## Background
An integrator is fitting out a food distributor's crate store. It needs a driverless three-way pallet stacker: a forklift that handles pallets ahead of it and in racks on either side. Magnetic guide tape and RFID floor markers already lie in the aisles. The site's own fitters will service the trucks.

The maker is a mid-sized handling-equipment works. It has machining, welding, sheet and tube work, painting and assembly, and buys castings, forgings, mouldings, extrusions, gears, printed parts, hydraulics and electronics.

## Goals
- Carry 1,000 kg, pallet included, with its centre 600 mm from the fork face.
- Take and set down pallets ahead, left and right, moving them at least 1,000 mm sideways from their travelling place. Loads may be turned at the aisle ends.
- Set pallets on beams up to 2,500 mm high, with full lift in 25 s or less.
- Travel at 1.0 m/s, and run 8 hours on one charge at 48 V.
- Sixty trucks a year, at a works cost of up to 55,000 dollars each and no more than 40,000 dollars of dedicated tooling.

## Constraints
- With its load across, the truck passes along an aisle 1,600 mm wide. With the mast down, it passes doors 2,500 mm high.
- Pallets are 1,100 x 915 x 150 mm and are entered along the 1,100 mm side. Their openings run from 25 to 120 mm above the underside.
- Forks come from site stock: ISO 2330, 100 x 35 x 1,070 mm, with ISO 2328 class 2 hooks.
- Aim for 2,100 kg unladen, on which transport and floors were priced.
- Dry indoor concrete with slopes of up to 2 %.
- People walk in the aisles: ISO 3691-4 applies, with personnel detection to PL d.

## Design

## Two loads that size everything

Axes: x across, y toward the load, z up, from the floor under the steering axis.

- **Load out to the side.** The forks' turning shaft is 573 mm off centre and the load 162 + 600 = 762 mm further. That gives 9.81 kN x 1.335 m = 13.1 kN m, and about 15.3 kN m with the head's own weight.
- **Load ahead.** It hangs 1,352 mm in front of the load wheels' rocker pins: 13.3 kN m, which lifts the drive end.

## Reaching three ways from a 1,600 mm aisle

| Option | Result |
|---|---|
| Fixed forks, truck turns | Load 1,100, mast 300, battery 350 and drive 300 mm in line make 2,050 mm: too long to stand across the aisle |
| Telescopic forks to both sides | Cannot serve a pallet ahead, nor take the site's forks |
| Arm that shifts across and turns the forks | Serves all three; chosen, though it hangs the load far out |

The arm runs on two rails and turns the forks through 180 degrees. It is stepped: the part over the legs clears them by 10 mm at the bottom of the lift, while the part ahead of the leg tips reaches lower and brings the fork blades to 55-90 mm.

## A mast that passes the door

A 2,500 mm beam needs the fork tops at 2,620 mm, and the carriage's upper rollers stand 475 mm higher. A single-stage mast would therefore be about 3,100 mm tall. Two stages stand 2,270 mm high when lowered. Two plunger cylinders push the inner mast 1,450 mm, and two chains double that at the forks.

## Keeping the rails from spreading

The inner mast's side rollers are 645 mm apart, so 15.3 / 0.645 = 24 kN pushes sideways. Over about 820 mm between ties, taken as a simple beam, that is 4.9 kN m.

- On a mast rail (20.9 cm³ sideways): 235 MPa, and the rail moves outward.
- On a solid 60 x 50 centre post with its tracks (36.3 cm³): 136 MPa, and the rails stay put.

The post wins. The carriage's side rollers, 480 mm apart, likewise put 32 kN on a 60 x 60 spine in the inner mast. The tracks are 450 HB wear plate, because line contact would roll out plain S355.

## Holding the arm square

A load at the side twists the arm with 7.9 kN m. One rack would let it lean, so a pinion runs on each of two racks 425 mm apart, joined by one shaft. Each mesh carries 7.9 / 0.425 = 18.6 kN. The forks' shaft runs in two 30210 taper bearings about 400 mm apart, with about 20 kN on each.

## Weight against the load

With the forks ahead and no ballast, only about 1.2 kN is left on the drive end (estimate). Battery, drive and hydraulics weigh about 630 kg and would have to move 1.3 m back to cure that. Steel slab in the hull and beside the drive is shorter and cheaper: 769 kg, centred 1.09 m behind the rocker pins, adds 8.2 kN m, or 5.9 kN at the drive wheel. The mass aim is lost either way: without the slab the truck would still weigh about 2,710 kg.

Two springs and the drive unit's own weight put 9.7 kN on the drive wheel. A hydraulic lock holds this suspension whenever the forks, laden or not, are high, ahead or out, since the springs would otherwise help them to tip the truck. A switch on the lock's valve shows when it is shut; until then the safety controller bars lifting, shifting and turning, and with the forks out of their travelling place also lowering and travel.

## What each axis asks and gets

| Axis | Needs (estimate) | Has |
|---|---|---|
| Travel | 4 % of 43.9 kN (rolling and slope) x 0.15 m = 263 N m | 12 N m x 25 x 0.94 = 282 N m |
| Steering | 0.8 x 9.7 kN x 27.5 mm = 213 N m | 65 x 96/18 x 0.96 = 333 N m |
| Lift | Twice the carriage and load, plus the inner mast: 35 kN | 3,181 mm² x 12.5 MPa = 39.8 kN |
| Shift | 5 % of 37.2 kN in the meshes, 3 % of 13 kN for rolling and slope: 2.3 kN | 80 x 42/18 x 0.93 / 0.044 = 3.9 kN |
| Turn | 810 kg m² to 38 deg/s in 1 s, plus slope: 690 N m | 564 N m rated, 900 N m peak |

The brake gives 27 x 25 / 0.15 = 4.5 kN. With its load across, the truck stops from 1 m/s in 0.5 m, plus 0.2 m for delay, which asks a friction of 0.46. With the load ahead only about 7.1 kN rests on the drive wheel (estimate), so there the truck creeps at 0.25 m/s.

## Pieces for sixty trucks a year

An injection mould for a metre-wide cover would alone exceed the tooling budget, and pressed steel needs dies. The covers are therefore vacuum-formed and the frames cut from plate.

| Pieces | Material | Process, and what it asks |
|---|---|---|
| Hull plates, bumper backing | S235 | Laser-cut, bent or rolled; flat blanks |
| Legs, mast ties and mast decks, cheeks, arm sides | S355 | Laser-cut, some bent, welded; notches locate the post |
| Mast rails, beams, post, spine | S355 | Sawn stock; constant section |
| Forks' shaft | S355 | Turned with stock, welded to its carrier, stress-relieved, then ground between centres |
| Pinions, spur gears | 16MnCr5 | Hobbed, case-hardened |
| Racks | 42CrMo4 | Toothed, induction-hardened |
| Hull covers | ABS | Vacuum-formed; drafted sides |
| Controller plate | Aluminium 5052 | Laser-cut, left bare for heat |
| Bumper | Foam | Moulded, bonded to its backing |

Motors, drive gearbox, cylinders, bearings, castors, chains, battery, scanners and controllers are bought.

## Lines that follow the load

The cylinders stand still, so one hose and two steel pipes feed them. Three electric lines pass over a pulley beside the chain sheaves and keep their length at every height. A 12 mm lead follows the shift in a loop of 75 mm radius.

## Building and servicing it

The chassis is welded with most of its ballast inside, then takes the wheels, the drive unit and the controller panel. The mast arrives complete, then the arm, forks, battery and covers. Arm and roller plates are set, bolted and then dowelled.

The battery rolls out to the side. For a new tyre, the lower nose cover comes off and the bumper's sensor lead is undone; two bolts then free the bumper. With the truck jacked up and the wheel steered across, the wheel comes out through the nose. Either arm gearmotor tilts out through a side window.

## Check against the brief

| Target | Verdict |
|---|---|
| 1,000 kg at 600 mm | Not yet shown: fatigue of post, spine and racks is to be worked out, then the whole proved by test |
| Three ways, 1,000 mm sideways | Met: 180 degrees, 1,147 mm |
| 2,500 mm beams | Met: a pallet's underside reaches 2,870 mm |
| Lift in 25 s | Met by calculation: 2,900 mm at 160 mm/s, 18 s |
| 1.0 m/s | Not yet shown with the load across: 1.005 m/s at motor rating, but 0.999 m/s with 1 mm worn off the tyre's radius; the motor must be shown to pull above 1,600 rpm. Missed with the load ahead: 0.25 m/s. Is that enough for the buyer, if loads are turned across for every longer run? |
| 8 hours | To be worked out for the site's duty, then tested: 80 % of 240 Ah allows 24 A on average, while travel takes 60 A at rating and lifting 100 A |
| 1,600 mm aisle | Met: 1,374 mm wide with its load |
| 2,500 mm doors | Met: 2,270 mm |
| Pallet openings, site forks | Met: 30 mm above and below the blades; class 2 carrier |
| 2,100 kg | Missed: 3,480 kg, and 4,480 kg laden. Will the buyer take it at that mass, with floors and transport priced anew? |
| 2 % slopes | Drive: 263 N m (estimate) against 282 N m rated, 700 N m peak; rolling resistance and tipping to be tested |
| ISO 3691-4, PL d | Missed at the sides: nothing detects people there while the forks shift, turn or come down. Before release, each side needs personnel detection to PL d that stops all three movements. The model lacks it: still to be worked out are places from which sensors see past mast and load, and fields that cover the forks' whole sweep without tripping on the racks. PL d scanners and a contact edge guard travel, to be tested |
| Cost, tooling | Not costed; formed covers, cut plate and bought units are meant to keep both low. Quotes and hours must be summed against 55,000 dollars a truck and 40,000 dollars for tooling |

Weak spots still open:

- Floors, lifts and transport must be checked again at the real mass.
- Sideways tipping is estimated at 7.9 % slope with the suspension locked, but only 3.4 % with it open. Work with the forks out relies on the first, so the lock's valve is monitored, and the forks, laden or not, stay in their travelling place until it is shut. Should it open with the forks out, they and the truck stop where they are, and only the 3.4 % is left; before release that must be worked out with the mast's flex and the jolt of the stop.
- With the guide tape centred, a stored pallet stands 50 mm into the aisle and leaves 47 mm to a passing load. The tape-following error must be shown to stay below that. ISO 3691-4 asks 0.5 m beside the truck where people walk: the buyer must say how the aisles can be zoned.
- A pallet centred on the forks overlaps the leg tips by 37.5 mm. It must be shifted out or turned ahead before it is lowered past them. The interlock for that is still to be programmed.
- A load wheel carries up to about 1,480 kg of its rated 1,600 kg (estimate). Its load on a 2 % slope has still to be worked out; above the rating, a stronger wheel is needed.

design.py (build123d, millimetres) builds the pieces and their assembly, and ends with product, the parts list, where each made piece names the folder of its shop programs. Its other words: bodies: what moves as one, the first standing still; joins: how the copies of a body hold; joints: a tree, each at 0 in the pose drawn; stops: copies that meet at the end of a range; couples: gears, screws, belts and cables; rolls: how it runs on the floor; springs: their two ends; cables: drawn only; order: each copy with the way it comes from, and how far; show: about six seconds of the product at work; along: threaded on before the wire is fixed; carries: the load of its use; yearly: how many are made in a year; spec: the ratings, loads, sizes and flows of such a product; drives: what moves each axis; tools: tool points with their payload; unit: two parts of one bought reducer or screw. Part 1 of 6:

FILE: design.py
"""Driverless three-way pallet stacker: steered drive wheel, two-stage mast, and a turret head that shifts and turns the forks.

The origin lies on the floor under the steering axis, with +y toward the load. A pair of numbers is a span, from and to.
Plates are drawn about the middle of their thickness, with their outline measured from the truck's datums.
"""
import math
from functools import cache

from build123d import *


SIDES = (-1, 1)
X, Y, Z = Vector(1, 0, 0), Vector(0, 1, 0), Vector(0, 0, 1)
CUT, KEEP = Mode.SUBTRACT, Mode.INTERSECT
LEAD_IN = 0.8
PITCH = {3: 0.5, 4: 0.7, 5: 0.8, 6: 1, 8: 1.25, 10: 1.5, 12: 1.75, 16: 2, 16.66: 1.337, 18: 1, 20: 2.5, 22: 1.5, 30: 1.5}
CLEAR = {3: 3.4, 4: 4.5, 5: 5.5, 6: 6.6, 8: 9, 10: 11, 12: 13.5, 16: 17.5, 20: 22}
KEYS = {25: (8, 7, 4, 3.3, 0.3), 45: (14, 9, 5.5, 3.8, 0.5)}  # DIN 6885 A by shaft: width, height, depth in the shaft and in the hub, chamfer
KEY_TURNS = {25: (0,), 45: (0, 180)}  # the larger hubs have two keys
PINION_KEY, GEAR_KEY, SHIFT_KEY = 45, 56, 70  # lengths
WASHER, LOCK_NUT = (6.4, 12, 1.6), (24, 8)
DOWEL_D, DOWEL_L, DOWEL_SEAT, DOWEL_SLIP = 12.01, 40, 11.97, 12.02  # m6; tight in the frame, and a slip fit in the piece that it locates
CLIPS = {  # DIN 471 by shaft: groove, thickness, width, lug, plier hole, gap, grams
    25: (23.9, 1.2, 3, 4.4, 2, 4.2, 1.8), 30: (28.6, 1.5, 3.5, 5, 2, 4.2, 3.2), 45: (42.5, 1.75, 4.7, 6.7, 2.5, 5.6, 7.2), 65: (62, 2.5, 6.3, 7.8, 3, 7, 18.2),
}

# Chassis
FLOOR_GAP = 40
BASE_Z, DECK_Z = (FLOOR_GAP, 65), (255, 270)  # plate thicknesses
DECK = DECK_Z[1]
HULL_X, HULL_NOSE, HULL_CROWN, HULL_CORNER, HULL_T = 510, -237, 1700, 195, 10
BODY_END, BODY_TOP, BASE_END = 655, 962, 820
FRAME_X, FRAME_EDGE, FRAME_R, FRAME_ARC_Z = (488, 500), 10, 355, 610
BAY_WALL_Y, MAST_WALL_Y, CROSS_WALL_Y = (250, 260), (643, BODY_END), (635, BODY_END)
DOOR_Y, DOOR_Z, DOOR_T = (271, 614), (272, 886), 2
HATCH_Y, HATCH_Z = (279, 606), (291, 878)
DOOR_SCREWS, LATCH_AT, STOP_AT = [(295, 281), (590, 281)], (442, 853), (448, 922)
BUTTON_WELL, BUTTON_PLATE = 36, (56, 4)  # stop buttons and key switch sit in a thin plate behind a hole in the thick one
BUTTON_NECK, BUTTON_NUT, BUTTON_DEPTH = 13, (29, 6), 47
TAB_Y, TAB_Z, TAB_T = (-19, FRAME_EDGE), (280, 555), 6
SKIRT_SCREW_Z, COVER_SCREW_Z, TAB_SCREW_Y = (300, 420), (475, 535), -8
ROOF_TAB_X, ROOF_TAB_Y, ROOF_TAB_W, ROOF_TAB_T = 200, 620, 30, 10
SILL_Y, SILL_T, SILL_RISE, SILL_ANGLE, SILL_R = (268, 620), 6, 70, 61, 10
EAR_X, EAR_Z, EAR_TIP, EAR_BOLT_X, EAR_BOLT_Z = 462, (840, BODY_TOP), 365, 413, (870, 932)
MOUNT_T, MOUNT_R, SHIM_T = 15, 35, 2  # of the ears and the tie that they hold
GUSSET_X, GUSSET_END, GUSSET_Z = (450, 465), 810, (387, 504)
HOSE_HOLE, HOSE_Z, LEADS_Z, LOOM_HOLE = (240, 205), 190, 115, (-150, 1020)
HOSE_HOLE_D, LOOM_HOLE_D, WALL_HOLE_D, WALL_HOLES = 64, 76, 50, [(0, HOSE_Z), (0, LEADS_Z)]
KEY_AT, VENTS, VENT = (-330, 990), [(30 * k, 1020) for k in range(10)], (80, 12)
BACKING_Z, BACKING_END = (BASE_Z[1] + 1, DECK_Z[0] - 1), SILL_Y[0] - 2
BUMPER_LUG, BUMPER_BOLTS = (320, -170, 15), [(s * 130, -195) for s in SIDES]  # width, inner edge, thickness

# Counterweight: slabs fill the hull between base plate and deck, and leave a channel for the hose and leads
WELL_R, CASTOR_WELL, CHANNEL_W, WEIGHT_GAP, WEIGHT_T = 185, 244, 64, 2, DECK_Z[0] - BASE_Z[1]
DECK_WEIGHT_X, DECK_WEIGHT_Y, DECK_WEIGHT_BOLTS = (-475, -290), (-88, 237), [(-375, y) for y in (40, 215)]

# Legs
LEG_OUT_X, LEG_IN_X, LEG_TOP_Z, LEG_SOLE_Z = (610, 625), (465, 480), (128, 140), (55, 67)
LEG_X, LEG_STEP, LEG_BELLY, LEG_KEEL, LEG_TIP = 545, 735, 1160, 1470, 1555
LEG_GAP = LEG_OUT_X[0] - LEG_IN_X[1]
LOAD_WHEEL_D, LOAD_WHEEL_W, LOAD_WHEEL_HUB, AXLE_D = 125, 100, 106, 25
PIVOT_Y, WHEEL_PITCH = 1385, 160  # the rocker's pin, behind the keeper plate
ROCKER_T, ROCKER_R, ROCKER_TOP, ROCK = 10, 28, 60, 4  # a rocker shares each leg's load between its wheels, and swings this many degrees each way
ROCKER_X, ROCKER_BUSH = LOAD_WHEEL_HUB / 2 + 0.2 + ROCKER_T, (28, 35, 1.5)  # its outer face; its bush's seat, flange and flange thickness
AXLE_Z = LOAD_WHEEL_D / 2
KEEPER_T, KEEPER_L, KEEPER_PITCH = 5, 185, 45
KEEPER_SCREW_Y = [PIVOT_Y + i * KEEPER_PITCH for i in (-1, 1, 2)]  # the second bolt of the row goes into the rocker's pin
TOE_Y, TOE_SENSOR_Z, TOE_WINDOW = (1538, 1550), 112, 12
TOE_SENSOR, TOE_SCREW_PITCH, TOE_LEAD = (32, 20, 11), 24, (1527, 106)
LUG_X, LUG_Y, LUG_TOP, TRUNNION = (535, 560), (960, 1228), 272, (1100, 200)
SEAT_Y, SEAT_Z = (1000, 1175), (115, LEG_TOP_Z[1])

# Covers: one crowned section rises from the deck, sweeps over and runs on to the mast
SWEEP_Y, SWEEP_Z, SWEEP_R, SWEEP_ANGLE = 355, 558, 580, 94
CROWN_R, SHOULDER_R, SHOULDER_X, DRAFT, SKIN_ROOT = 1700, 185, 313, 4, 300
WALL, LIP_R, BOND, SEAM_Z, SEAM_Y = 4, 6, 0.1, 450, 320
HOOD_FACE = BOND + WALL
HOOD_SLOPE, HOOD_SEAT, HOOD_X, HOOD_BACK = 65, 427, 474, (236, 302)  # a sloping plane cuts it from the skin; its back edge at the sides and in the middle
PANEL_SLOPE, PANEL_SEAT, PANEL_T = 60, 540.5, 2.5
PANEL_EDGE = [(0, -224, 700), (190, -200, 500), (318, -130, 40), (385, 3, 120), (353, 99, 25), (268, 120, 20), (254, -13, 30), (180, -65, 200), (0, -79, 700)]
PANEL_MIDDLE = [(0, -210, 700), (187, -185, 400), (297, -121, 8), (251, -32, 8), (185, -78, 200), (0, -92, 700)]
PANEL_WING = [(309, -112, 8), (371, 1, 100), (341, 85, 12), (281, 103, 8), (266, -23, 20)]
DISPLAY_SLOPE, DISPLAY, CRADLE, DISPLAY_SCREWS = 62, (220, 120), (320, 150), (200, 100)
LAMP_PATH, LAMP_W, LAMP_H = [(330, 30), (404, 36), (445, 45)], 44, 10  # across, and degrees of sweep
BLADE_Y, BLADE_H = 482, 355
BLADE_PAD, DIPOLE_D, DIPOLE_L = (140, 150, 8), 12, 110
SENSOR_AT, SENSOR, SENSOR_TILT = (-208, 338), (80, 95, 80), 7  # y, z of the nose scanner's back; width, height, depth
SENSOR_BRACKET_T, SENSOR_EARS, SENSOR_NOTCH = 8, [(s * 30, 20) for s in SIDES], (88, 391)
BUMPER_X, BUMPER_NOSE, BUMPER_CORNER = 622, -312, 330
BUMPER_RIBS, BUMPER_GROOVE = [(FLOOR_GAP, 86, 14, 8), (128, 255, 12, 52)], 15  # from, to, lower and upper radius
STRIP_Z, STRIP_PROUD, STRIP_R = (92, 120), 3, 10  # the contact strip is the bumper's middle rib, and the first to touch
STRIP_LEAD_Y, STRIP_LEAD_D = 250, 10

# Drive unit
WHEEL_D, WHEEL_W, WHEEL_RIM, WHEEL_PCD = 300, 110, 250, 100
WHEEL_Z = WHEEL_D / 2
LAYSHAFT_X, HELICAL_Z, HELICAL_RATIO, BEVEL_RATIO = 100, (311, 329), 4, 6.25
RING_GEAR_Z, SLEW_Z, DRIVE_PLATE_Z = (350, 375), (375, 410), (405, 430)
SLEW_BORE, SLEW_RACE, SLEW_OD, SLEW_IN_PCD, SLEW_OUT_PCD = 120, 190, 250, 150, 226
MODULE, PINION_TEETH, RING_TEETH, GEAR_TEETH, IDLER_TEETH, BACKLASH = 3, 18, 96, 42, 30, 0.2
STEER_MOTOR_Y = MODULE * (RING_TEETH + PINION_TEETH) / 2
MOTOR_D, MOTOR_H, MOTOR_BOLTS, MOTOR_PILOT = 180, 260, 156, 100
BRAKE_D, BRAKE_H, BRAKE_PCD, ENCODER_PCD = 148, 55, 132, 76
GEARMOTOR_FLANGE, GEARMOTOR_BOLTS, GEARMOTOR_H, PILOT_D, PILOT_H, PILOT_PLAY = 110, 92, 255, 70, 8, 0.05
PINION_BORE, PINION_HUB, GEAR_BORE, GEAR_HUB, GEAR_W = 25, (44, 20), 45, (66, 30), 30
KEY_NAMES = {(PINION_BORE, PINION_KEY): "Key 8x7", (GEAR_BORE, GEAR_KEY): "Key 14x9x56", (GEAR_BORE, SHIFT_KEY): "Key 14x9x70"}
ROD_X, ROD_D, BUMP = 230, 40, 10
SLEEVE_D, SLEEVE_WALL, BUSH_SEAT, BUSH_L, BUSH_FLANGE, BUSH_FLANGE_D = 65, 8, 50, 50, 6, 82
SLEEVE_Z = (DECK + BUMP + BUSH_FLANGE, 504)
SPRING_Z = (SLEEVE_Z[1] + BUSH_FLANGE, 680)
STOP_TUBE, CAP_T, ROD_TOP = (54, 6), 12, SPRING_Z[1] - 8
SPRING_WIRE, SPRING_OD, SPRING_COILS, SPRING_FREE = 14, 88, 7, 200  # with the unit's weight, the two press the wheel down with 9.7 kN
LOCK_AT, LOCK_D, LOCK_BORE, LOCK_ROD, LOCK_H, LOCK_FOOT, LOCK_BOLTS = (-135, 180), 50, 40, 20, 105, 12, 76
LOCK_COIL = (36, 72, 45)  # diameter, reach from the cylinder's axis, height
TOOLING_HOLES = [(s * x, y) for s in SIDES for x, y in ((165, -70), (170, 110))]  # they hold the drive plate down while its underside is milled
CASTOR_X, CASTOR_Y, CASTOR_D, CASTOR_W, CASTOR_TRAIL, CASTOR_BOLTS, CASTOR_TOP = 375, 130, 150, 80, 38, (140, 105), DECK_Z[0] - 10

# Battery, oil and electrics
BATTERY_X, BATTERY_Y, BATTERY_Z = 460, (285, 600), (295, 805)
GUIDE_T, GUIDE_PLAY = 6, 3
TRACK_Y, TRACK_SCREW_X, RETAINER_X, RETAINER_BOLT_Y, RETAINER_H = (330, 555), 385, (BATTERY_X, 485), (405, 480), 50
PACK_AT, PACK_H, TANK_W, TANK_Y, TANK_Z = (382, 140), 480, 184, (-200, 70), (8, 210)
PACK_BOLTS = [(50 * s, y) for s in SIDES for y in (TANK_Y[0] - 15, TANK_Y[1] + 15)]
PACK_HOLES = [(PACK_AT[0] + x, PACK_AT[1] + y) for x, y in PACK_BOLTS]
PACK_STUDS = [(PACK_AT[0] + 30 * k, PACK_AT[1] - 42) for k in (-1, 0, 1)]
PLATE_Y, PLATE_X, PLATE_Z = (242, BAY_WALL_Y[0]), 478, (470, 950)
PLATE_BOLTS = [(s * 464, z) for s in SIDES for z in (560, 860)]
UNITS = {  # x, z on the controller plate; width, height, depth
    "Traction controller": (-350, 865, 200, 150, 60), "Pump controller": (350, 865, 200, 150, 60), "Steering controller": (-170, 865, 130, 150, 50),
    "Vehicle computer": (10, 865, 190, 150, 55), "Radio": (175, 865, 90, 150, 35), "Contactor": (-362, 680, 70, 110, 70), "Main fuse": (-300, 680, 40, 110, 35),
    "Converter": (-170, 680, 150, 110, 45), "Safety controller": (-370, 540, 130, 100, 70), "Branch fuses": (-272, 540, 56, 100, 35), "Horn": (-200, 540, 80, 100, 45),
}
SECOND_CONTACTOR = -76  # from the first
BOARD_AT, BOARD, STANDOFF_H = (170, 660), (200, 120, 1.6), 10
BOARD_HOLES = [(94 * k, 54 * s) for k in (-1, 0, 1) for s in SIDES]
BOARD_POSTS = [(BOARD_AT[0] + x, BOARD_AT[1] + y) for x, y in BOARD_HOLES]
BRANCHES, SIGNALS = ("COMPUTER", "SENSORS", "SAFETY"), ("HORN", "AMBER_L", "AMBER_R", "MAST_L", "MAST_R")
BOARD_HEADERS = {"+24V": (-78, 20), "CONTROL": (44, 30), **{name: (22 * k - 80, -38) for k, name in enumerate(BRANCHES)}, **{name: (18 * k + 8, -38) for k, name in enumerate(SIGNALS)}}
PLUG_AT, PLUG, POWER_LEAD_X, POWER_LEAD_D = (-300, 848), (180, 70, 35), -100, 14
GUIDE_SENSOR_Y, MARKER_READER_AT = (320, 790), (0, 520)

# Mast
RAIL_Y, RAIL_W, RAIL_T = (1012, 1162), 55, 15
OUTER_X, OUTER_Z, INNER_X, INNER_Z = 455, (LEG_TOP_Z[1], 2250), 395, (280, 2300)
RAISED, STROKE = 240, 1450
TIE_T, TIE_R, TIE_BACK, TIE_WRAP, TIE_LAP = 15, 30, 885, 1150, 1045
FOOT_BACK, FOOT_R, FOOT_Z, FOOT_DECK_Z = 850, 60, (165, 275), (275, 295)
MIDDLE_BACK, MIDDLE_Z, ANCHOR_DECK_Z = 835, (835, 965), (965, 985)
UPPER_Z, UPPER_FLANGE_Z, TOP_Z, TOP_FLANGE_Z, FLANGE_BACK = (1807, 1905), (1787, 1807), (2140, 2250), (2250, 2270), 790
FLANGE_R, DECK_RIM = 45, 20
DECK_FRONT, MAST_GAP = 996, 4
# The rated load, shifted out, leans on the mast with 15.3 kN m. Side rollers take it at the centre: the carriage's on the spine (32 kN), the inner mast's on the post (24 kN)
POST_W, POST_Y, POST_Z, SPINE_Y = 60, (900, 950), (60, OUTER_Z[1]), (RAIL_Y[0], 1072)  # both are solid bars
POST_SEAT, POST_STAY = 5, (200, 20)  # depth of the notches that locate the post; width and thickness of the stay at its foot
POST_BLOCK_W, POST_BLOCK_Y, POST_BLOCK_H = 40, (MIDDLE_BACK + MOUNT_T, POST_Y[0]), 115
WEAR_STRIP, WEAR_STRIP_INSET = (35, 5), 5  # the side rollers' track on each flank of post and spine
SIDE_ROLLER_D, SIDE_ROLLER_W, SIDE_STUD, ECCENTRIC, SIDE_NUT = 80, (2, 37), (30, 63), (35, 29, 1.5), (46, 15)  # NUKRE80; its collar's diameter, length and throw
SIDE_ROLLER_X = POST_W / 2 + WEAR_STRIP[1] + 0.2 + SIDE_ROLLER_D / 2
ROLLER_BLOCK, CARRIAGE_TIE_H, BLOCK_T, BLOCK_RELIEF, NUT_HOLE_D = (230, 100), 80, 40, (82, 10), 68
BLOCK_Y, CARRIAGE_TIE_Y = (y[1] - WEAR_STRIP_INSET + SIDE_ROLLER_W[0] for y in (POST_Y, SPINE_Y))
INNER_TIE_Y, INNER_TIE_X, INNER_TIE_H, INNER_TIE_Z = (987, RAIL_Y[0]), 366, 115, (INNER_Z[0], 925, 1602, 1795)  # z of their lower edges
BLOCK_Z = [z + INNER_TIE_H / 2 for z in INNER_TIE_Z[:2]]
STILE_W, STILE_Z = 60, (INNER_TIE_Z[0], INNER_TIE_Z[-1] + INNER_TIE_H)
HEAD_Z, HEAD_BACK, HEAD_X = (2140, 2165), 925, 385
RAM_X, RAM_Y, RAM_D, RAM_BORE, RAM_ROD, RAM_TOP, RAM_PORT_Z = 400, 955, 60, 50, 45, 1850, 425
RAM_BASE, RAM_GUIDE = 45, (46, 30)  # the barrel's floor; flats and length of the plunger's guide head
PORT_D, PORT_L, PORT_BOSS, ELBOW_L = 16.66, 12, (28, 42), 35  # G3/8; the boss's diameter, and its reach from the barrel's axis
TEE_AT, TEE_W, TEE_INLET_Z, UNION = (260, 880), 36, 340, 20
CHAIN_X, CHAIN_T, SHEAVE_Y, SHEAVE_Z, SHEAVE_R, PULLEY_X, GROOVE_PITCH = 285, 15, 980, 2050, 65, -185, 22
SHEAVE_BEARING, LUG_T, LUG_R = (30, 55, 34), 12, 31  # bore, outside, width
SHEAVE_SEAT, PIN_D = SHEAVE_BEARING[1] - 0.045, SHEAVE_BEARING[0] - 0.04  # R7, f7
ROLLER_D, ROLLER_W, ROLLER_RACE = 119.4, (3.5, 37.5), (5.5, 31.5)
ROLLER_BORE, ROLLER_TRACK = 65, 73
MAST_ROLLER_Z, CARRIAGE_ROLLER_Z, STUB_HOLE = (445, 995), (565, 1045), 25
STOP_BLOCK, STOP_BLOCK_X, OVERRUN = (25, 45, 60), 134, 10  # the carriage's stops meet this far past full lift, with its rollers 35 mm inside the rails
ANCHOR_STUD, FIXED_STUD, TAKE_UP = 110, 175, 80  # the fixed chain anchors stand this far off their deck
SLACK, ANCHOR_SLEEVE, ANCHOR_DISC = 8, (25, 4, 35), (90, 6)  # a spring draws a fixed anchor down this far when its chain goes slack
SLACK_WIRE, SLACK_OD, SLACK_COILS, SLACK_FREE = 3.5, 35, 4, 55
SLACK_SWITCH_X, SLACK_SWITCH_L, SLACK_SWITCH_GAP = 321, 70, 3
HEIGHT_ENCODER = (165, 922, 80, 100, 110)  # x, y, width, length, height
WIRE_BRACKET, WIRE_BRACKET_Z = (70, 6), (2020, 2163)
LINE_BRACKET = (68, 35, 3)  # width, legs, thickness
LINE_D, LINES = 10, [k * GROOVE_PITCH for k in (-1, 0, 1)]
LINE_TIE, LINE_TIE_HOLE, LINE_TIE_AT = (3.6, 1.2), 4, 27
REFERENCE_AT, REFERENCE_LEAD, TIE_SCREWS = (400, 2165), (300, 850), [(945, 1860), (1035, 1860)]
REFERENCE_LEAD_D, GLAND, GLAND_PITCH = 6, (20, 8, 24), 1.5  # the gland's thread, its length and the flats
CABLE_TIE, CABLE_TIE_Z, CABLE_TIE_TURN = (7.6, 1.5), (1255, 1375, 1495), -40
SCANNER_X, SCANNER_Y, SCANNER_W, SCANNER_H = -220, 928, 100, 150
MAST_LAMP_AT, MAST_LAMP_SCREWS = (1087, 1392), 220

# Carriage
CHEEK_X, CHEEK_BACK, CHEEK_Z, ANCHOR_BAR_Z = (315, 335), 1030, (515, 1150), (690, 715)
LINE_SEAT, LINE_LOOP_Z = (130, 1065), ANCHOR_BAR_Z[0] - 25  # the corner of the line bracket's seat on the anchor bar; the lines run on under the bar
TRACK_X, SHIFT_RAIL_Y, UPPER_RAIL_Z, LOWER_RAIL_Z = 655, (1210, 1320), (1110, 1160), (675, 725)
BEAM, BACK_PLATE_T, END_STOP_T = (80, 60, 6), 12, 8
RACK_MODULE, RACK_W, RACK_H, RACK_GAPS, RACK_X, SHIFT_TEETH = 4, 40, 40, 101, 645, 22
RACK_SEAT_Y, RACK_SEAT_T, RACK_PLAY, RACK_BOLT_Y = (1290, 1350), 15, 1.5, 1336
RACK_BOLTS, RACK_DOWELS = [(150 * k, RACK_BOLT_Y) for k in range(-4, 5)], [(s * 525, RACK_BOLT_Y) for s in SIDES]
MARKER_X, MARKER_Z, MARKER = 575, (975, 1140), (45, 5)
CARRIAGE_LOOM, LEAD_HOLE_D, JUNCTION_AT, JUNCTION = (-60, 845), 30, (PULLEY_X, 925), (120, 110, 60)
DRAG_CHAIN_R, DRAG_CHAIN_Z = 75, LOWER_RAIL_Z[1] + BEAM[1] + 15  # the shift loop's bend, and the middle of its fixed run
RACK_Y, RACK_Z = SHIFT_RAIL_Y[1] + RACK_PLAY + RACK_H - RACK_MODULE, (LOWER_RAIL_Z[1] - RACK_W / 2, UPPER_RAIL_Z[0] + RACK_W / 2)
SHIFT_PINION_R = RACK_MODULE * SHIFT_TEETH / 2
SHIFT_SHAFT_Y = RACK_Y + SHIFT_PINION_R
SHIFT_ROLLER_D, SHIFT_ROLLER_W, SHIFT_STUD, SHIFT_ROLLER_X = 79.4, (3, 38), (30, 24), 42
WEIGHT_ROLLER_Z = LOWER_RAIL_Z[1] + RACK_SEAT_T + SHIFT_ROLLER_D / 2

# Turret arm; x is measured from its middle
ARM_X, TURRET_Y, ARM_IN, ARM_T = -550, 1975, 70, 10
ARM_OUT, NOSE_R = ARM_IN + ARM_T, 72
ARM_BACK, ARM_STEP, ARM_FRONT, ARM_FOOT, ARM_TOP = 1366, 1620, 1865, 520, 1190
SHELF_Z, FOOT_PLATE_Z, PAD_Y = (1020, 1040), (525, 565), (1456, ARM_STEP)
SOLE_Z, FOOT_BACK_Y = (FOOT_PLATE_Z[1] + SHIM_T, FOOT_PLATE_Z[1] + SHIM_T + 20), ARM_STEP + 25
TOP_PAD_Z, LOW_PAD_Z, ROLLER_PLATE_T = (1145, 1165), (670, 690), 30
PAD_BOLTS = [(s * 40, y) for s in SIDES for y in (1484, 1538, 1592)]
FOOT_BOLTS = [(s * 40, y) for s in SIDES for y in (1680, 1815)]
PAD_DOWELS, FOOT_DOWELS = ([(0, y) for _, y in (bolts[0], bolts[-1])] for bolts in (PAD_BOLTS, FOOT_BOLTS))  # reamed together once the shafts turn freely
ARM_WINDOW_Y, ARM_WINDOW_Z, ARM_WINDOW_R = (1570, 1750), (740, 980), 75
ARM_EAR_R = (10, 40)  # under and over the ear that holds the roller bracket
ARM_COVER_T, ARM_COVER_SCREWS = 2, [(1435, 700), (1435, 995), (1635, 995), (1835, 995), (1835, 600)]
GUARD_Y, GUARD_Z, ARM_LOOM, SENSOR_LEAD_Z, GUARD_HOLE_D = (1302, 1405), (856, 1091), (-60, DRAG_CHAIN_Z + 2 * DRAG_CHAIN_R), 700, 24
GUARD_SCREWS = [(1385, 880), (1385, 1025)]
LID_T, LID_BAR_Y, LID_BAR_T, LID_SCREW_X, ARM_STOP_Y = 3, (1790, 1955), 10, 50, 2005
BRACKET_Y, BRACKET_Z, BRACKET_STEP, BRACKET_BOLT_Z = (1331, 1356), (745, 852), 762, (780, 834)
SPHERICAL, SPHERICAL_RELIEF, SPHERICAL_FLOAT = (30, 62, 25), (50, 1.5), 2  # BS2-2206; the upper one floats in its seat
JOURNAL_D, SPHERICAL_SEAT = SPHERICAL[0] + 0.02, SPHERICAL[1] + 0.02  # m6, H7
GEAR_Z, IDLER_SEAT, IDLER_SEAT_H = 1049.5, 40, 4
HUB_TOP, HUB_FOOT = GEAR_Z + GEAR_W + GEAR_HUB[1], GEAR_Z - GEAR_HUB[1]
SHIFT_MOTOR_Y = SHIFT_SHAFT_Y + MODULE * (GEAR_TEETH + PINION_TEETH) / 2
IDLER_Y = TURRET_Y - MODULE * (GEAR_TEETH + IDLER_TEETH) / 2
ROTATE_MOTOR_Y = IDLER_Y - MODULE * (IDLER_TEETH + PINION_TEETH) / 2
HEAD_DRIVE_Y, HEAD_DRIVE, SHELF_HOLE_Y = 1692, (120, 125, 70), 1590
TAPER, CUP_D, CUP_H, CUP_FLOOR, CUP_PCD = (50, 90, 21.75), 130, 42, 5, 110  # bearing 30210
TAPER_ROLLER, TAPER_COUNT, TAPER_ANGLE, TAPER_LEAN, TAPER_APEX, TAPER_REACH = 9.4, 20, 15.996, 14.12, -127.99, 143.474  # rollers of the 30210
TURRET_D, CONE_SEAT, CUP_SEAT = 70, TAPER[0] + 0.02, TAPER[1] - 0.045  # m6, P7
SEAL_D, SEAL_TRACK = 65, 16  # DIN 3760; the carrier lugs pass over these tracks before they are ground
CENTRE_HOLE, RUN_OUT_R = (4, 8.5, 9), 0.5  # DIN 332 A: pilot, mouth, depth; the corner at each ground shoulder

# Fork carrier and forks, ISO 2328 class 2; x is measured from the turret shaft
CARRIER_X, CARRIER_HALF, CARRIER_Z, CARRIER_LIP = (107, 127), 390, (562, 969), (16, 13)
CARRIER_LUG_Z, CARRIER_LUG_T = (640, 905), 25
FORK_Y, FORK_W, FORK_T, FORK_L, FORK_Z, FORK_TOP, FORK_HEEL = 235, 100, 35, 1070, 570, 995, 12  # blades
FORK_FACE = CARRIER_X[1] + FORK_T
HOOK_BACK, FORK_PIN_X = CARRIER_X[0] - 12, CARRIER_X[1] - 8
FORK_NOTCHES, FORK_STOPS = [FORK_Y + 40 * k for k in range(3)], [(s * 376, 930) for s in SIDES]
BUFFER_D, BUFFER_H, BUFFERS = 75, 25, [(s * 150, 790) for s in SIDES]
PALLET_SENSORS = [(-140, 600), (140, 600)]
PALLET, PALLET_DECK, CRATE, CRATE_LAYERS = (1100, 915, 150), 30, (548, 365, 292), 5
CRATE_RINGS, CRATE_CARD = (108, 96), (140, 130)

# Turned pieces: the first station, then each diameter with the station where it ends
AXLE, PIVOT_D = (-ROCKER_X, (AXLE_D - 0.04, ROCKER_X)), AXLE_D - 0.03  # f7
ROCKER_PIN = (0, (PIVOT_D, LEG_OUT_X[1] - LEG_IN_X[0]))
BOSS = (0, (45, LUG_X[0] - SHIM_T - OUTER_X))
BUSH, BUSH_BORE = (-BUSH_L, (BUSH_SEAT + 0.05, 0), (BUSH_FLANGE_D, BUSH_FLANGE)), (-BUSH_L, (ROD_D + 0.1, BUSH_FLANGE))
CAP, CAP_BORE = (ROD_TOP - SPRING_Z[1], (STOP_TUBE[0] - 2 * STOP_TUBE[1] - 0.4, 0), (SPRING_OD + 2, CAP_T)), (ROD_TOP - SPRING_Z[1], (CLEAR[16], CAP_T))
SHEAVE, SHEAVE_BORE = (-16.5, (138, -13.5), (2 * SHEAVE_R - CHAIN_T, 13.5), (138, 16.5)), (-16.5, (SHEAVE_SEAT, 16.5))
PULLEY = (-33, (138, -28), (120, -16), (138, -6), (120, 6), (138, 16), (120, 28), (138, 33))
PULLEY_BORE = (-33, (SHEAVE_SEAT, 33))
SHEAVE_GRIP, PULLEY_GRIP = (n * SHEAVE_BEARING[2] + 0.6 + 2 * LUG_T for n in (1, 2))
SHEAVE_PIN, PULLEY_PIN = ((-5, (38, 0), (PIN_D, grip), (CLIPS[30][0], grip + 1.6), (PIN_D, grip + 5)) for grip in (SHEAVE_GRIP, PULLEY_GRIP))
IDLER_STUB = (0.5 - IDLER_SEAT_H, (IDLER_SEAT - PILOT_PLAY, 0), (64, 6), (39, 7.5), (PIN_D, 41.5), (CLIPS[30][0], 43.1), (PIN_D, 45.5))
IDLER_STUB_BORE = (IDLER_STUB[0], (CLEAR[16], IDLER_STUB[-1][1]))
CUP = (-6, (PILOT_D - PILOT_PLAY, 0), (CUP_D, CUP_H))
CUP_BORE = (-6, (52, CUP_FLOOR - 3), (80, CUP_FLOOR), (CUP_SEAT, CUP_H))
SHIFT_PINION_W, SHIFT_PINION_HUB, IDLER_BORE = 46, (72, 27.5), (0, (SHEAVE_SEAT, GEAR_W))
SHIFT_PINION_L, SHIFT_ENDS = SHIFT_PINION_W + SHIFT_PINION_HUB[1], (RACK_Z[0] - SHIFT_PINION_W / 2, RACK_Z[1] + SHIFT_PINION_W / 2)
JOURNAL_Z = (LOW_PAD_Z[0], TOP_PAD_Z[1] - SPHERICAL_FLOAT)
SHIFT_SHAFT = (JOURNAL_Z[0] - 24, (JOURNAL_D, JOURNAL_Z[0]), (37, SHIFT_ENDS[0] - 7), (GEAR_BORE, SHIFT_ENDS[0] - 1.85), (CLIPS[GEAR_BORE][0], SHIFT_ENDS[0]), (GEAR_BORE, SHIFT_ENDS[0] + SHIFT_PINION_L),
               (55, HUB_FOOT), (GEAR_BORE, SHIFT_ENDS[1]), (CLIPS[GEAR_BORE][0], SHIFT_ENDS[1] + 1.85), (GEAR_BORE, SHIFT_ENDS[1] + 7), (37, JOURNAL_Z[1]), (JOURNAL_D, JOURNAL_Z[1] + 24))
CONE_Z = (FOOT_PLATE_Z[1] + CUP_FLOOR + TAPER[2], SHELF_Z[0] - CUP_FLOOR - TAPER[2])
TURRET_BODY_Z = (CONE_Z[0] + SEAL_TRACK, CONE_Z[1] - SEAL_TRACK)
TURRET_SHOULDERS = (*CONE_Z, *TURRET_BODY_Z, GEAR_Z)
TURRET_SHAFT = (FOOT_PLATE_Z[1] + CUP_FLOOR + 1, (CONE_SEAT, CONE_Z[0]), (SEAL_D, TURRET_BODY_Z[0]), (TURRET_D, TURRET_BODY_Z[1]), (SEAL_D, CONE_Z[1]), (CONE_SEAT, 1014), (49, GEAR_Z),
                (GEAR_BORE, HUB_TOP), (CLIPS[GEAR_BORE][0], HUB_TOP + 1.85), (GEAR_BORE, HUB_TOP + 6.5))


# ---------------------------------------------------------------- sketch and feature helpers
def mid(span):
    return (span[0] + span[1]) / 2


def size(span):
    return span[1] - span[0]


def about(length, centre=0):
    return centre - length / 2, centre + length / 2


def grid(width, height, at=(0, 0)):
    return [(at[0] + i * width / 2, at[1] + j * height / 2) for i in SIDES for j in SIDES]


def ring(diameter, count, start=0, at=(0, 0)):
    turns = [math.radians(start + 360 * k / count) for k in range(count)]
    return [(at[0] + diameter / 2 * math.cos(a), at[1] + diameter / 2 * math.sin(a)) for a in turns]


def outline(*points):
    """A polygon; a third number rounds that corner."""
    with BuildSketch() as flat:
        Polygon(*[p[:2] for p in points], align=None)
        for p in points:
            if len(p) > 2:
                fillet(flat.vertices().sort_by_distance((p[0], p[1], 0))[0], p[2])
    return flat.sketch


def symmetric(*half):
    return outline(*half, *[(-p[0], *p[1:]) for p in reversed(half) if p[0]])


def panel(u, v, radius=0):
    corner = (radius,) if radius else ()
    return outline((u[0], v[0], *corner), (u[1], v[0], *corner), (u[1], v[1], *corner), (u[0], v[1], *corner))


def tongue(radius, start, centre):
    """A strip along v that ends in a half round."""
    with BuildSketch() as flat:
        with BuildLine():
            Polyline((-radius, centre), (-radius, start), (radius, start), (radius, centre))
            ThreePointArc((radius, centre), (0, centre + math.copysign(radius, centre - start)), (-radius, centre))
        make_face()
    return flat.sketch


def crown_angle(half, crown, corner):
    return math.asin((half - corner) / (crown - corner))


def nosed(half, nose, crown, corner, *rest):
    """A crowned nose toward -v between two round corners; rest goes on up the +u side, and is mirrored."""
    a = crown_angle(half, crown, corner)
    u, v, side = crown * math.sin(a), nose + crown * (1 - math.cos(a)), nose + crown - (crown - corner) * math.cos(a)
    with BuildSketch() as flat:
        with BuildLine():
            Polyline((half, side), *rest, *[(-p[0], p[1]) for p in reversed(rest)], (-half, side))
            RadiusArc((-half, side), (-u, v), -corner)
            RadiusArc((-u, v), (u, v), -crown)
            RadiusArc((u, v), (half, side), -corner)
        make_face()
    return flat.sketch


def hull(grow, end, *rest):
    return nosed(HULL_X + grow, HULL_NOSE - grow, HULL_CROWN + grow, HULL_CORNER + grow, (HULL_X + grow, end), *rest)


def folded(thickness, start, heading, *moves):
    """The section of a bent plate. Its inside face runs from start through straights and left turns (radius, angle)."""
    at, way = Vector(start), X.rotate(Axis.Z, heading)
    with BuildSketch() as flat:
        with BuildLine():
            Line(at, at + way.cross(Z) * thickness)
            for move in moves:
                out = way.cross(Z)
                if isinstance(move, tuple):
                    radius, angle = move
                    centre = at - out * radius
                    for r in (radius, radius + thickness):
                        ThreePointArc(*[centre + out.rotate(Axis.Z, angle * k / 2) * r for k in range(3)])
                    at, way = centre + out.rotate(Axis.Z, angle) * radius, way.rotate(Axis.Z, angle)
                else:
                    for face in (at, at + out * thickness):
                        Line(face, face + way * move)
                    at += way * move
            Line(at, at + way.cross(Z) * thickness)
        make_face()
    return flat.sketch


def toothed(module, teeth):
    """Involute teeth of 20 degrees with rounded roots, the first on +x."""
    pitch, pressure = module * teeth / 2, math.radians(20)
    base, tip, root = pitch * math.cos(pressure), pitch + module, pitch - 1.25 * module
    foot = math.hypot(base, pitch * math.sin(pressure) - module / math.sin(pressure))

    def flank(r, tooth, side):
        roll = math.acos(base / r)
        half = (math.pi * module / 2 - BACKLASH) / (2 * pitch) + math.tan(pressure) - pressure - math.tan(roll) + roll
        return Vector(r, 0).rotate(Axis.Z, 360 * tooth / teeth + side * math.degrees(half))

    def floor(tooth, side):
        return Vector(root, -side * 0.07 * module).rotate(Axis.Z, 360 * (tooth + side / 2) / teeth)

    edges = []
    for k in range(teeth):
        for side in SIDES:
            edges.append(Edge.make_spline([flank(foot + (tip - foot) * f, k, side) for f in (0, 0.15, 0.4, 0.7, 1)]))
            edges.append(Edge.make_tangent_arc(floor(k, side), floor(k, side).cross(Z) * side, flank(foot, k, side)))
        edges.append(Edge.make_three_point_arc(*[flank(tip, k, side) for side in (-1, 0, 1)]))
        edges.append(Edge.make_line(floor(k, 1), floor(k + 1, -1)))
    return Face(Wire(edges))


def slab(sketch, axis, span, mode=Mode.ADD):
    """Extrudes a sketch over a span: along X it is drawn in y and z, along Y in x and z, along Z or on a plane in x and y."""
    plane = axis if isinstance(axis, Plane) else Plane.YZ if axis is X else Plane.XZ if axis is Y else Plane.XY
    way = axis.z_dir if isinstance(axis, Plane) else axis
    extrude(Pos(way * span[0]) * plane.location * sketch, size(span), dir=way, mode=mode)


def block(x, y, z, mode=Mode.ADD):
    with Locations((mid(x), mid(y), mid(z))):
        Box(size(x), size(y), size(z), mode=mode)


def rounds(diameter, axis, span, points=((0, 0),), mode=Mode.ADD):
    plane = Plane.YZ if axis is X else Plane.XZ if axis is Y else Plane.XY
    with Locations(*[Pos(axis * mid(span)) * plane.location * Pos(*p) for p in points]):
        Cylinder(diameter / 2, size(span), mode=mode)


def holes(diameter, axis, points=((0, 0),), span=(-100, 100)):
    rounds(diameter, axis, span, points, CUT)


def facing(way, points):
    return [Plane(origin=p, z_dir=way).location for p in points]


def tapped(thread, depth, way, points):
    """Blind tapped holes in the face that looks along way, with the tap drill running on."""
    with Locations(*facing(-way, points)):
        for d, deep in ((thread, depth), (thread - PITCH[thread], depth + 3 * PITCH[thread])):
            Cylinder(d / 2, deep, align=(Align.CENTER, Align.CENTER, Align.MIN), mode=CUT)


def contour(steps, inside=False):
    """Diameter and station along a turned piece, with a lead-in on each free corner except at circlip grooves."""
    ends, sign, points = [steps[0], *[z for _, z in steps[1:]]], -1 if inside else 1, []
    lands = [(d, a, b) for (d, b), a in zip(steps[1:], ends)]
    for k, (d, a, b) in enumerate(lands):
        free = [not 0 <= n < len(lands) or sign * (d - lands[n][0]) > 4 for n in (k - 1, k + 1)]
        points += [(d - 2 * sign * LEAD_IN, a), (d, a + LEAD_IN)] if free[0] else [(d, a)]
        points += [(d, b - LEAD_IN), (d - 2 * sign * LEAD_IN, b)] if free[1] else [(d, b)]
    return points


def spun(*points, mode=Mode.ADD):
    """Revolves a section of (diameter, z) about z."""
    revolve(Plane.XZ * outline(*[(p[0] / 2, *p[1:]) for p in points]), Axis.Z, mode=mode)


def turned(steps, bore=None):
    spun(*contour(steps), *reversed(contour(bore, True) if bore else [(0, steps[0]), (0, steps[-1][1])]))


def seats(diameter, depth, way, points):
    """Bored seats with a lead-in, in the face that looks along way."""
    with Locations(*facing(-way, points)):
        Cylinder(diameter / 2, depth, align=(Align.CENTER, Align.CENTER, Align.MIN), mode=CUT)
        Cone(diameter / 2 + LEAD_IN, diameter / 2, LEAD_IN, align=(Align.CENTER, Align.CENTER, Align.MIN), mode=CUT)


def keyseats(shaft, *keys):
    """Each key is given by its station and length."""
    width, _, depth, *_ = KEYS[shaft]
    for z, length in keys:
        with BuildSketch() as seat:
            with Locations((0, z)):
                SlotOverall(length, width, rotation=90)
        for turn in KEY_TURNS[shaft]:
            slab(seat.sketch, Plane.YZ.rotated((0, 0, turn)), (shaft / 2 - depth, shaft / 2), CUT)


def keyed_gear(module, teeth, width, shaft, hub):
    length, (key, _, _, depth, _) = width + hub[1], KEYS[shaft]
    slab(toothed(module, teeth), Z, (0, width))
    rounds(hub[0], Z, (width, length))
    spun(*contour((0, (shaft, length)), True), (0, length), (0, 0), mode=CUT)
    for turn in KEY_TURNS[shaft]:
        slab(Rot(0, 0, turn) * panel((0, shaft / 2 + depth), about(key)), Z, (0, length), CUT)


def channel(width, height, wall):
    return symmetric((width / 2, 0), (width / 2, height), (width / 2 - wall, height), (width / 2 - wall, wall))


def box_tube(width, height, wall, axis, span):
    slab(panel(about(width), about(height), 2 * wall), axis, span)
    slab(panel(about(width - 2 * wall), about(height - 2 * wall), wall), axis, span, CUT)


# ---------------------------------------------------------------- bent sections
def tie_fold(back, end, radius, thickness=TIE_T, half=OUTER_X):
    leg = end - back - thickness - radius
    return thickness, (-half, end), -90, leg, (radius, 90), 2 * (half - radius), (radius, 90), leg


def backing_fold():
    a = crown_angle(HULL_X, HULL_CROWN, HULL_CORNER)
    side = BACKING_END - HULL_NOSE - HULL_CROWN + (HULL_CROWN - HULL_CORNER) * math.cos(a)
    corner = (HULL_CORNER - HULL_T, 90 - math.degrees(a))
    return HULL_T, (HULL_T - HULL_X, BACKING_END), -90, side, corner, (HULL_CROWN - HULL_T, 2 * math.degrees(a)), corner, side


SILL_IN, SILL_TURN = LEG_OUT_X[1] - SILL_T, math.radians(SILL_ANGLE)
SILL_FOLD = (SILL_T, (SILL_IN, LEG_TOP_Z[0]), 90, SILL_RISE, (SILL_R, SILL_ANGLE), (SILL_IN - SILL_R * (1 - math.cos(SILL_TURN)) - HULL_X) / math.sin(SILL_TURN))
EAR_FOLD = (MOUNT_T, (EAR_X, BODY_END), 90, MIDDLE_BACK - BODY_END - MOUNT_T - MOUNT_R, (MOUNT_R, 90), EAR_X - MOUNT_R - EAR_TIP)
FOOT_FOLD, MIDDLE_FOLD = tie_fold(FOOT_BACK, TIE_LAP, FOOT_R), tie_fold(MIDDLE_BACK, TIE_WRAP, MOUNT_R, MOUNT_T)
UPPER_FOLD, TOP_FOLD = tie_fold(TIE_BACK, TIE_WRAP, TIE_R), tie_fold(TIE_BACK, TIE_LAP, TIE_R)
NOSE_FOLD = (ARM_OUT - NOSE_R, (NOSE_R, 0), 90, (NOSE_R, 180))
BACKING_FOLD, GUARD_FOLD = backing_fold(), tie_fold(*GUARD_Y, ARM_COVER_T, ARM_COVER_T, ARM_OUT)
LINE_LEG = LINE_BRACKET[1] - 2 * LINE_BRACKET[2]
LINE_FOLD = (LINE_BRACKET[2], (-LINE_BRACKET[1], LINE_BRACKET[2]), 0, LINE_LEG, (LINE_BRACKET[2], 90), LINE_LEG)

CASTORS = [(s * CASTOR_X, CASTOR_Y) for s in SIDES]
RODS = [(s * ROD_X, 0) for s in SIDES]
RAMS = [(s * RAM_X, RAM_Y) for s in SIDES]
LOAD_WHEEL_Y = about(WHEEL_PITCH, PIVOT_Y)
KEEPER_HOLES = [(y, AXLE_Z) for y in (PIVOT_Y, *KEEPER_SCREW_Y)]
LOCK_HOLES = ring(LOCK_BOLTS, 2, 0, LOCK_AT)
FIXED_ANCHORS, SLACK_SWITCHES = ([(s * x, SHEAVE_Y - SHEAVE_R) for s in SIDES] for x in (CHAIN_X, SLACK_SWITCH_X))
EAR_BOLTS = [(s * EAR_BOLT_X, z) for s in SIDES for z in EAR_BOLT_Z]
CASTOR_HOLES = [p for at in CASTORS for p in grid(*CASTOR_BOLTS, at)]
TRACK_HOLES = [(s * TRACK_SCREW_X, y) for s in SIDES for y in TRACK_Y]
RETAINER_HOLES = [(s * mid(RETAINER_X), y) for s in SIDES for y in RETAINER_BOLT_Y]
GUIDE_EARS, READER_EARS, PLUG_EARS = ring(280, 2), ring(100, 2), ring(50, 2, 90, (PLUG[0] / 4, 0))
FLOOR_SENSOR_HOLES = [(x, y) for x, _ in GUIDE_EARS for y in GUIDE_SENSOR_Y] + [(MARKER_READER_AT[0] + x, MARKER_READER_AT[1]) for x, _ in READER_EARS]
PLUG_HOLES = [(PLUG_AT[0] + x, PLUG_AT[1] + z) for x, z in PLUG_EARS]
TEE_EARS, SCANNER_EARS, BRACKET_EARS = ring(100, 2), ring(SCANNER_W + 20, 2), about(44)
LINE_BRACKET_Y, LINE_SCREW = SHEAVE_Y - SHEAVE_R - LINE_D / 2, 28
LINE_HOLES = [(PULLEY_X + x, LINE_BRACKET_Y - LINE_SCREW) for x in BRACKET_EARS]
CARRIAGE_LINE_HOLES = [(x, 2 * SHEAVE_Y - y) for x, y in LINE_HOLES]
WIRE_HOLES = [(HEIGHT_ENCODER[0] + x, mid(HEAD_Z)) for x in BRACKET_EARS]
TEE_HOLES, SCANNER_HOLES = [(TEE_AT[0] + x, TEE_AT[1]) for x, _ in TEE_EARS], [(SCANNER_X + x, SCANNER_Y) for x, _ in SCANNER_EARS]


def unit_ears(width, height, at=(0, 0)):
    return grid(width - 20, height - 14, at) if width > 160 else ring(height - 14, 2, 90, at)


UNIT_COPIES = [*[(name, 0) for name in UNITS], ("Contactor", SECOND_CONTACTOR)]
UNIT_HOLES = [p for name, across in UNIT_COPIES for x, z, width, height, _ in [UNITS[name]] for p in unit_ears(width, height, (x + across, z))]

HEAD_DRIVE_HOLES = unit_ears(*HEAD_DRIVE[:2], (0, HEAD_DRIVE_Y))


# ---------------------------------------------------------------- chassis
def make_base_plate():
    with BuildPart() as plate:
        slab(hull(0, SILL_Y[0], (LEG_OUT_X[0], SILL_Y[0]), (LEG_OUT_X[0], LEG_STEP), (LEG_IN_X[1], LEG_STEP), (LEG_IN_X[1], BASE_END)), Z, about(size(BASE_Z)))
        slab(tongue(WELL_R, BUMPER_NOSE, 0), Z, about(size(BASE_Z)), CUT)  # with the truck jacked up and steered across, the drive wheel is unbolted and drawn out through the nose
        holes(CASTOR_WELL, Z, CASTORS)
        holes(CLEAR[16], Z, RODS)
        holes(6, Z, FLOOR_SENSOR_HOLES)
        holes(25, Z, [(0, y) for y in GUIDE_SENSOR_Y] + [MARKER_READER_AT])  # sensor leads
    return plate.part


def make_nose_weight():
    rod_x, rod_y = ROD_X + ROD_D / 2 + 8, -ROD_D / 2 - 8
    with BuildPart() as weight:
        slab(outline((WELL_R, HULL_NOSE), (HULL_X, HULL_NOSE), (HULL_X, 0), (rod_x, 0), (rod_x, rod_y, 15), (WELL_R, rod_y)), Z, about(WEIGHT_T))
        slab(hull(-HULL_T - WEIGHT_GAP, BODY_END), Z, about(WEIGHT_T), KEEP)
    return weight.part


def make_middle_weight():
    with BuildPart() as weight:
        block((CHANNEL_W / 2, HULL_X), (SILL_Y[0], CROSS_WALL_Y[0]), about(WEIGHT_T))
    return weight.part


def make_deck_weight():
    with BuildPart() as weight:
        slab(panel(DECK_WEIGHT_X, DECK_WEIGHT_Y, 30), Z, (0, WEIGHT_T))
        tapped(12, 26, -Z, [(x, y, 0) for x, y in DECK_WEIGHT_BOLTS])
    return weight.part


def make_bumper_backing():
    """It slides out between base plate and deck with the bumper, once the two bolts of its lug are out."""
    with BuildPart() as band:
        slab(folded(*BACKING_FOLD), Z, (0, size(BACKING_Z)))
        holes(STRIP_LEAD_D, X, [(STRIP_LEAD_Y, mid(STRIP_Z) - BACKING_Z[0])], (-HULL_X, 0))  # lead of the contact strip
    return band.part


def make_bumper_lug():
    width, edge, thick = BUMPER_LUG
    with BuildPart() as lug:
        block(about(width), (HULL_NOSE, edge), (-thick, 0))
        slab(hull(-HULL_T, BODY_END), Z, (-thick, 0), KEEP)
        holes(12, Z, BUMPER_BOLTS)
    return lug.part


def make_cross_wall():
    with BuildPart() as wall:
        block(about(2 * HULL_X), about(size(CROSS_WALL_Y)), (BASE_Z[1], DECK_Z[0]))
        holes(WALL_HOLE_D, Y, WALL_HOLES)
    return wall.part


def make_deck():
    with BuildPart() as deck:
        slab(hull(0, BODY_END), Z, about(size(DECK_Z)))
        holes(WHEEL_D + 50, Z)
        holes(ROD_D + 0.3, Z, RODS)
        holes(10, Z, CASTOR_HOLES + RETAINER_HOLES + LOCK_HOLES)
        holes(8, Z, PACK_HOLES + TRACK_HOLES)
        holes(CLEAR[12], Z, BUMPER_BOLTS + DECK_WEIGHT_BOLTS)
        holes(HOSE_HOLE_D, Z, [(s * HOSE_HOLE[0], HOSE_HOLE[1]) for s in SIDES])  # the hose on one side, sensor leads on the other
    return deck.part


def frame_outline(grow=0):
    centre, radius = FRAME_EDGE + FRAME_R, FRAME_R + grow
    top = (centre - math.sqrt(radius**2 - (BODY_TOP + grow - FRAME_ARC_Z) ** 2), BODY_TOP + grow)
    with BuildSketch() as flat:
        with BuildLine():
            Polyline((centre - radius, FRAME_ARC_Z), (centre - radius, DECK), (BODY_END, DECK), (BODY_END, top[1]), top)
            RadiusArc(top, (centre - radius, FRAME_ARC_Z), -radius)
        make_face()
    return flat.sketch


def make_side_frame():
    with BuildPart() as frame:
        slab(frame_outline(), X, about(size(FRAME_X)))
        slab(panel(HATCH_Y, HATCH_Z, 6), X, about(size(FRAME_X)), CUT)
        slab(Pos(LATCH_AT[0], 0) * tongue(18, HATCH_Z[1], LATCH_AT[1]), X, about(size(FRAME_X)))
        holes(6, X, DOOR_SCREWS)
        holes(8, X, [LATCH_AT])
        holes(BUTTON_WELL, X, [STOP_AT])
    return frame.part


def make_bay_wall():
    with BuildPart() as wall:
        block(about(2 * FRAME_X[0]), about(size(BAY_WALL_Y)), (DECK, PLATE_Z[1] - 10))
        holes(8, Y, PLATE_BOLTS)
        holes(5, Y, PLUG_HOLES)
    return wall.part


def make_mast_wall():
    drop = (BODY_END - SWEEP_Y) * math.tan(math.radians(SWEEP_ANGLE - 90))
    with BuildPart() as wall:
        slab(Pos(0, SWEEP_Z - drop) * skin_section(-WALL), Y, about(size(MAST_WALL_Y)))
        block(about(2 * HULL_X), about(size(MAST_WALL_Y)), (DECK, BODY_TOP), CUT)
        block(about(2 * FRAME_X[0]), about(size(MAST_WALL_Y)), (DECK, BODY_TOP))
        holes(LOOM_HOLE_D, Y, [LOOM_HOLE])
        holes(BUTTON_WELL, Y, [KEY_AT])
        with BuildSketch(Plane.XZ):
            with Locations(*VENTS):
                SlotOverall(*VENT, rotation=90)  # warm air and charging gas leave here
        extrude(amount=size(MAST_WALL_Y), both=True, mode=CUT)
        holes(32, Y, EAR_BOLTS)  # a socket reaches the mast bolts through these
    return wall.part


def make_cover_tab():
    with BuildPart() as tab:
        block(about(TAB_T), (TAB_Y[0] - TAB_SCREW_Y, TAB_Y[1] - TAB_SCREW_Y - 0.8), TAB_Z)
        holes(6, X, [(0, z) for z in SKIRT_SCREW_Z + COVER_SCREW_Z])
    return tab.part


def roof_tab_end(z):
    """The tab slopes with the top cover, and is mitred to meet the mast wall."""
    slope = math.radians(SWEEP_ANGLE - 90)
    return (MAST_WALL_Y[0] - ROOF_TAB_Y) / math.cos(slope) + (WALL - z) * math.tan(slope)


def make_roof_tab():
    with BuildPart() as tab:
        slab(outline((-15, 0), (-15, -ROOF_TAB_T), *[(roof_tab_end(z), z) for z in (-ROOF_TAB_T, 0)]), X, about(ROOF_TAB_W))
        holes(6, Z)
    return tab.part


def sensor_bracket_foot(z):
    """The bracket leans with the nose scanner, and is mitred to stand on the deck."""
    tilt = math.radians(SENSOR_TILT)
    return (DECK - SENSOR_AT[1]) / math.cos(tilt) + z * math.tan(tilt)


def make_sensor_bracket():
    faces, top = (-SENSOR_BRACKET_T, 0), SENSOR[1] / 2 - 5
    with BuildPart() as bracket:
        slab(outline(*[(top, z) for z in faces], *[(sensor_bracket_foot(z), z) for z in reversed(faces)]), X, about(SENSOR[0]))
        holes(CLEAR[5], Z, SENSOR_EARS)
    return bracket.part


def button_hole(y=0):
    """IEC 60947-5-1: 22.3, with the notch that keeps the device from turning."""
    holes(22.3, Z, [(0, y)])
    block(about(3.2), (y, y + 12.95), about(20), CUT)


def make_button_plate():
    width, thick = BUTTON_PLATE
    with BuildPart() as plate:
        slab(panel(about(width), about(width), 6), Z, (-thick, 0))
        button_hole()
    return plate.part


def make_sill():
    with BuildPart() as sill:
        slab(folded(*SILL_FOLD), Y, about(size(SILL_Y)))
    return sill.part


def make_sill_end():
    knee = LEG_TOP_Z[0] + SILL_RISE + SILL_R * math.tan(SILL_TURN / 2)
    with BuildPart() as end:
        slab(outline((HULL_X, BASE_Z[1]), (LEG_OUT_X[0], BASE_Z[1]), (LEG_OUT_X[0], LEG_TOP_Z[0]), (SILL_IN, LEG_TOP_Z[0]), (SILL_IN, knee, SILL_R),
                     (HULL_X, knee + (SILL_IN - HULL_X) / math.tan(SILL_TURN))), Y, about(HULL_T))
    return end.part


def make_mast_ear():
    with BuildPart() as ear:
        slab(folded(*EAR_FOLD), Z, about(size(EAR_Z)))
        holes(CLEAR[12], Y, [(EAR_BOLT_X, z - mid(EAR_Z)) for z in EAR_BOLT_Z], (BODY_END, MIDDLE_BACK))
    return ear.part


def make_leg_gusset():
    with BuildPart() as gusset:
        slab(outline((BODY_END, BASE_Z[1]), (GUSSET_END, BASE_Z[1]), (GUSSET_END, GUSSET_Z[0], 15), (BODY_END, GUSSET_Z[1])), X, about(size(GUSSET_X)))
    return gusset.part


def leg_side(*root):
    slab(outline(*root, (LEG_BELLY, LEG_SOLE_Z[0]), (LEG_BELLY + 30, 33), (LEG_KEEL, 18, 80), (LEG_TIP, 58, 20), (LEG_TIP, LEG_TOP_Z[0], 12)), X, about(size(LEG_OUT_X)))
    holes(AXLE_D, X, [(PIVOT_Y, AXLE_Z)])


def make_outer_leg_plate():
    with BuildPart() as plate:
        leg_side((SILL_Y[0], LEG_TOP_Z[0]), (SILL_Y[0], FLOOR_GAP), (LEG_STEP, FLOOR_GAP), (LEG_STEP, LEG_SOLE_Z[0]))
        holes(8, X, [(y, AXLE_Z) for y in KEEPER_SCREW_Y])
    return plate.part


def make_inner_leg_plate():
    with BuildPart() as plate:
        leg_side((BODY_END, LEG_TOP_Z[0]), (BODY_END, BASE_Z[1]), (BASE_END, BASE_Z[1]), (BASE_END, LEG_SOLE_Z[0]))
        holes(10, X, [TOE_LEAD])  # lead of the toe sensor
    return plate.part


def make_leg_top():
    inner, outer = mid(LEG_IN_X), mid(LEG_OUT_X)
    with BuildPart() as top:
        slab(outline((inner, BODY_END), (HULL_X, BODY_END), (HULL_X, SILL_Y[1]), (outer, SILL_Y[1]), (outer, mid(TOE_Y), 10), (inner, mid(TOE_Y), 10)), Z, about(size(LEG_TOP_Z)))
        for y in LOAD_WHEEL_Y:
            slab(panel(about(LOAD_WHEEL_HUB, LEG_X), about(110, y), 10), Z, about(size(LEG_TOP_Z)), CUT)
    return top.part


def make_leg_sole():
    with BuildPart() as sole:
        block(about(LEG_GAP), (LEG_STEP, LEG_BELLY + 70), about(size(LEG_SOLE_Z)))
    return sole.part


def make_leg_toe():
    with BuildPart() as toe:
        block(about(LEG_GAP), about(size(TOE_Y)), (60, LEG_TOP_Z[0]))
        holes(TOE_WINDOW, Y, [(0, TOE_SENSOR_Z)])
        holes(CLEAR[3], Y, ring(TOE_SCREW_PITCH, 2, 0, (0, TOE_SENSOR_Z)))
    return toe.part


def make_mast_lug():
    y = TRUNNION[0]
    with BuildPart() as lug:
        slab(outline((LUG_Y[0], LEG_TOP_Z[1]), (LUG_Y[1], LEG_TOP_Z[1]), (y + 68, LUG_TOP, 18), (y + 26, LUG_TOP, 14), (y, LUG_TOP - 30, 14), (y - 26, LUG_TOP, 14), (y - 76, LUG_TOP, 18)), X, about(size(LUG_X)))
        holes(CLEAR[20], X, [TRUNNION])
    return lug.part


def make_mast_seat():
    with BuildPart() as seat:
        block((OUTER_X - RAIL_W, LEG_IN_X[0]), SEAT_Y, about(size(SEAT_Z)))
    return seat.part


def make_load_axle():
    with BuildPart() as axle:
        turned(AXLE)
    return axle.part


def make_rocker_plate():
    """Its upper corners meet the leg's top at the ends of its swing."""
    ends = about(WHEEL_PITCH + 2 * ROCKER_R)
    with BuildPart() as rocker:
        slab(panel(ends, (-ROCKER_R, ROCKER_TOP), ROCKER_R), X, about(ROCKER_T))
        holes(ROCKER_BUSH[0], X)
        holes(AXLE_D, X, ring(WHEEL_PITCH, 2))
        for end, axle in zip(ends, about(WHEEL_PITCH)):
            holes(5, Y, span=sorted((axle, end)))  # set screw of the axle, square to the load
    return rocker.part


def make_rocker_pin():
    with BuildPart() as pin:
        turned(ROCKER_PIN)
        tapped(8, 16, -Z, [(0, 0, 0)])
    return pin.part


def make_keeper_plate():
    with BuildPart() as keeper:
        slab(panel(about(KEEPER_L, PIVOT_Y + KEEPER_PITCH / 2), about(40, AXLE_Z + 4), 8), X, about(KEEPER_T))
        holes(CLEAR[8], X, KEEPER_HOLES)
    return keeper.part


def make_battery_door():
    with BuildPart() as door:
        slab(outline((DOOR_Y[0], DOOR_Z[0], 4), (DOOR_Y[1], DOOR_Z[0], 4), (DOOR_Y[1], DOOR_Z[1], 22), (DOOR_Y[0], DOOR_Z[1], 22)), X, about(DOOR_T))
        holes(CLEAR[6], X, DOOR_SCREWS)
        holes(CLEAR[8], X, [LATCH_AT])
    return door.part
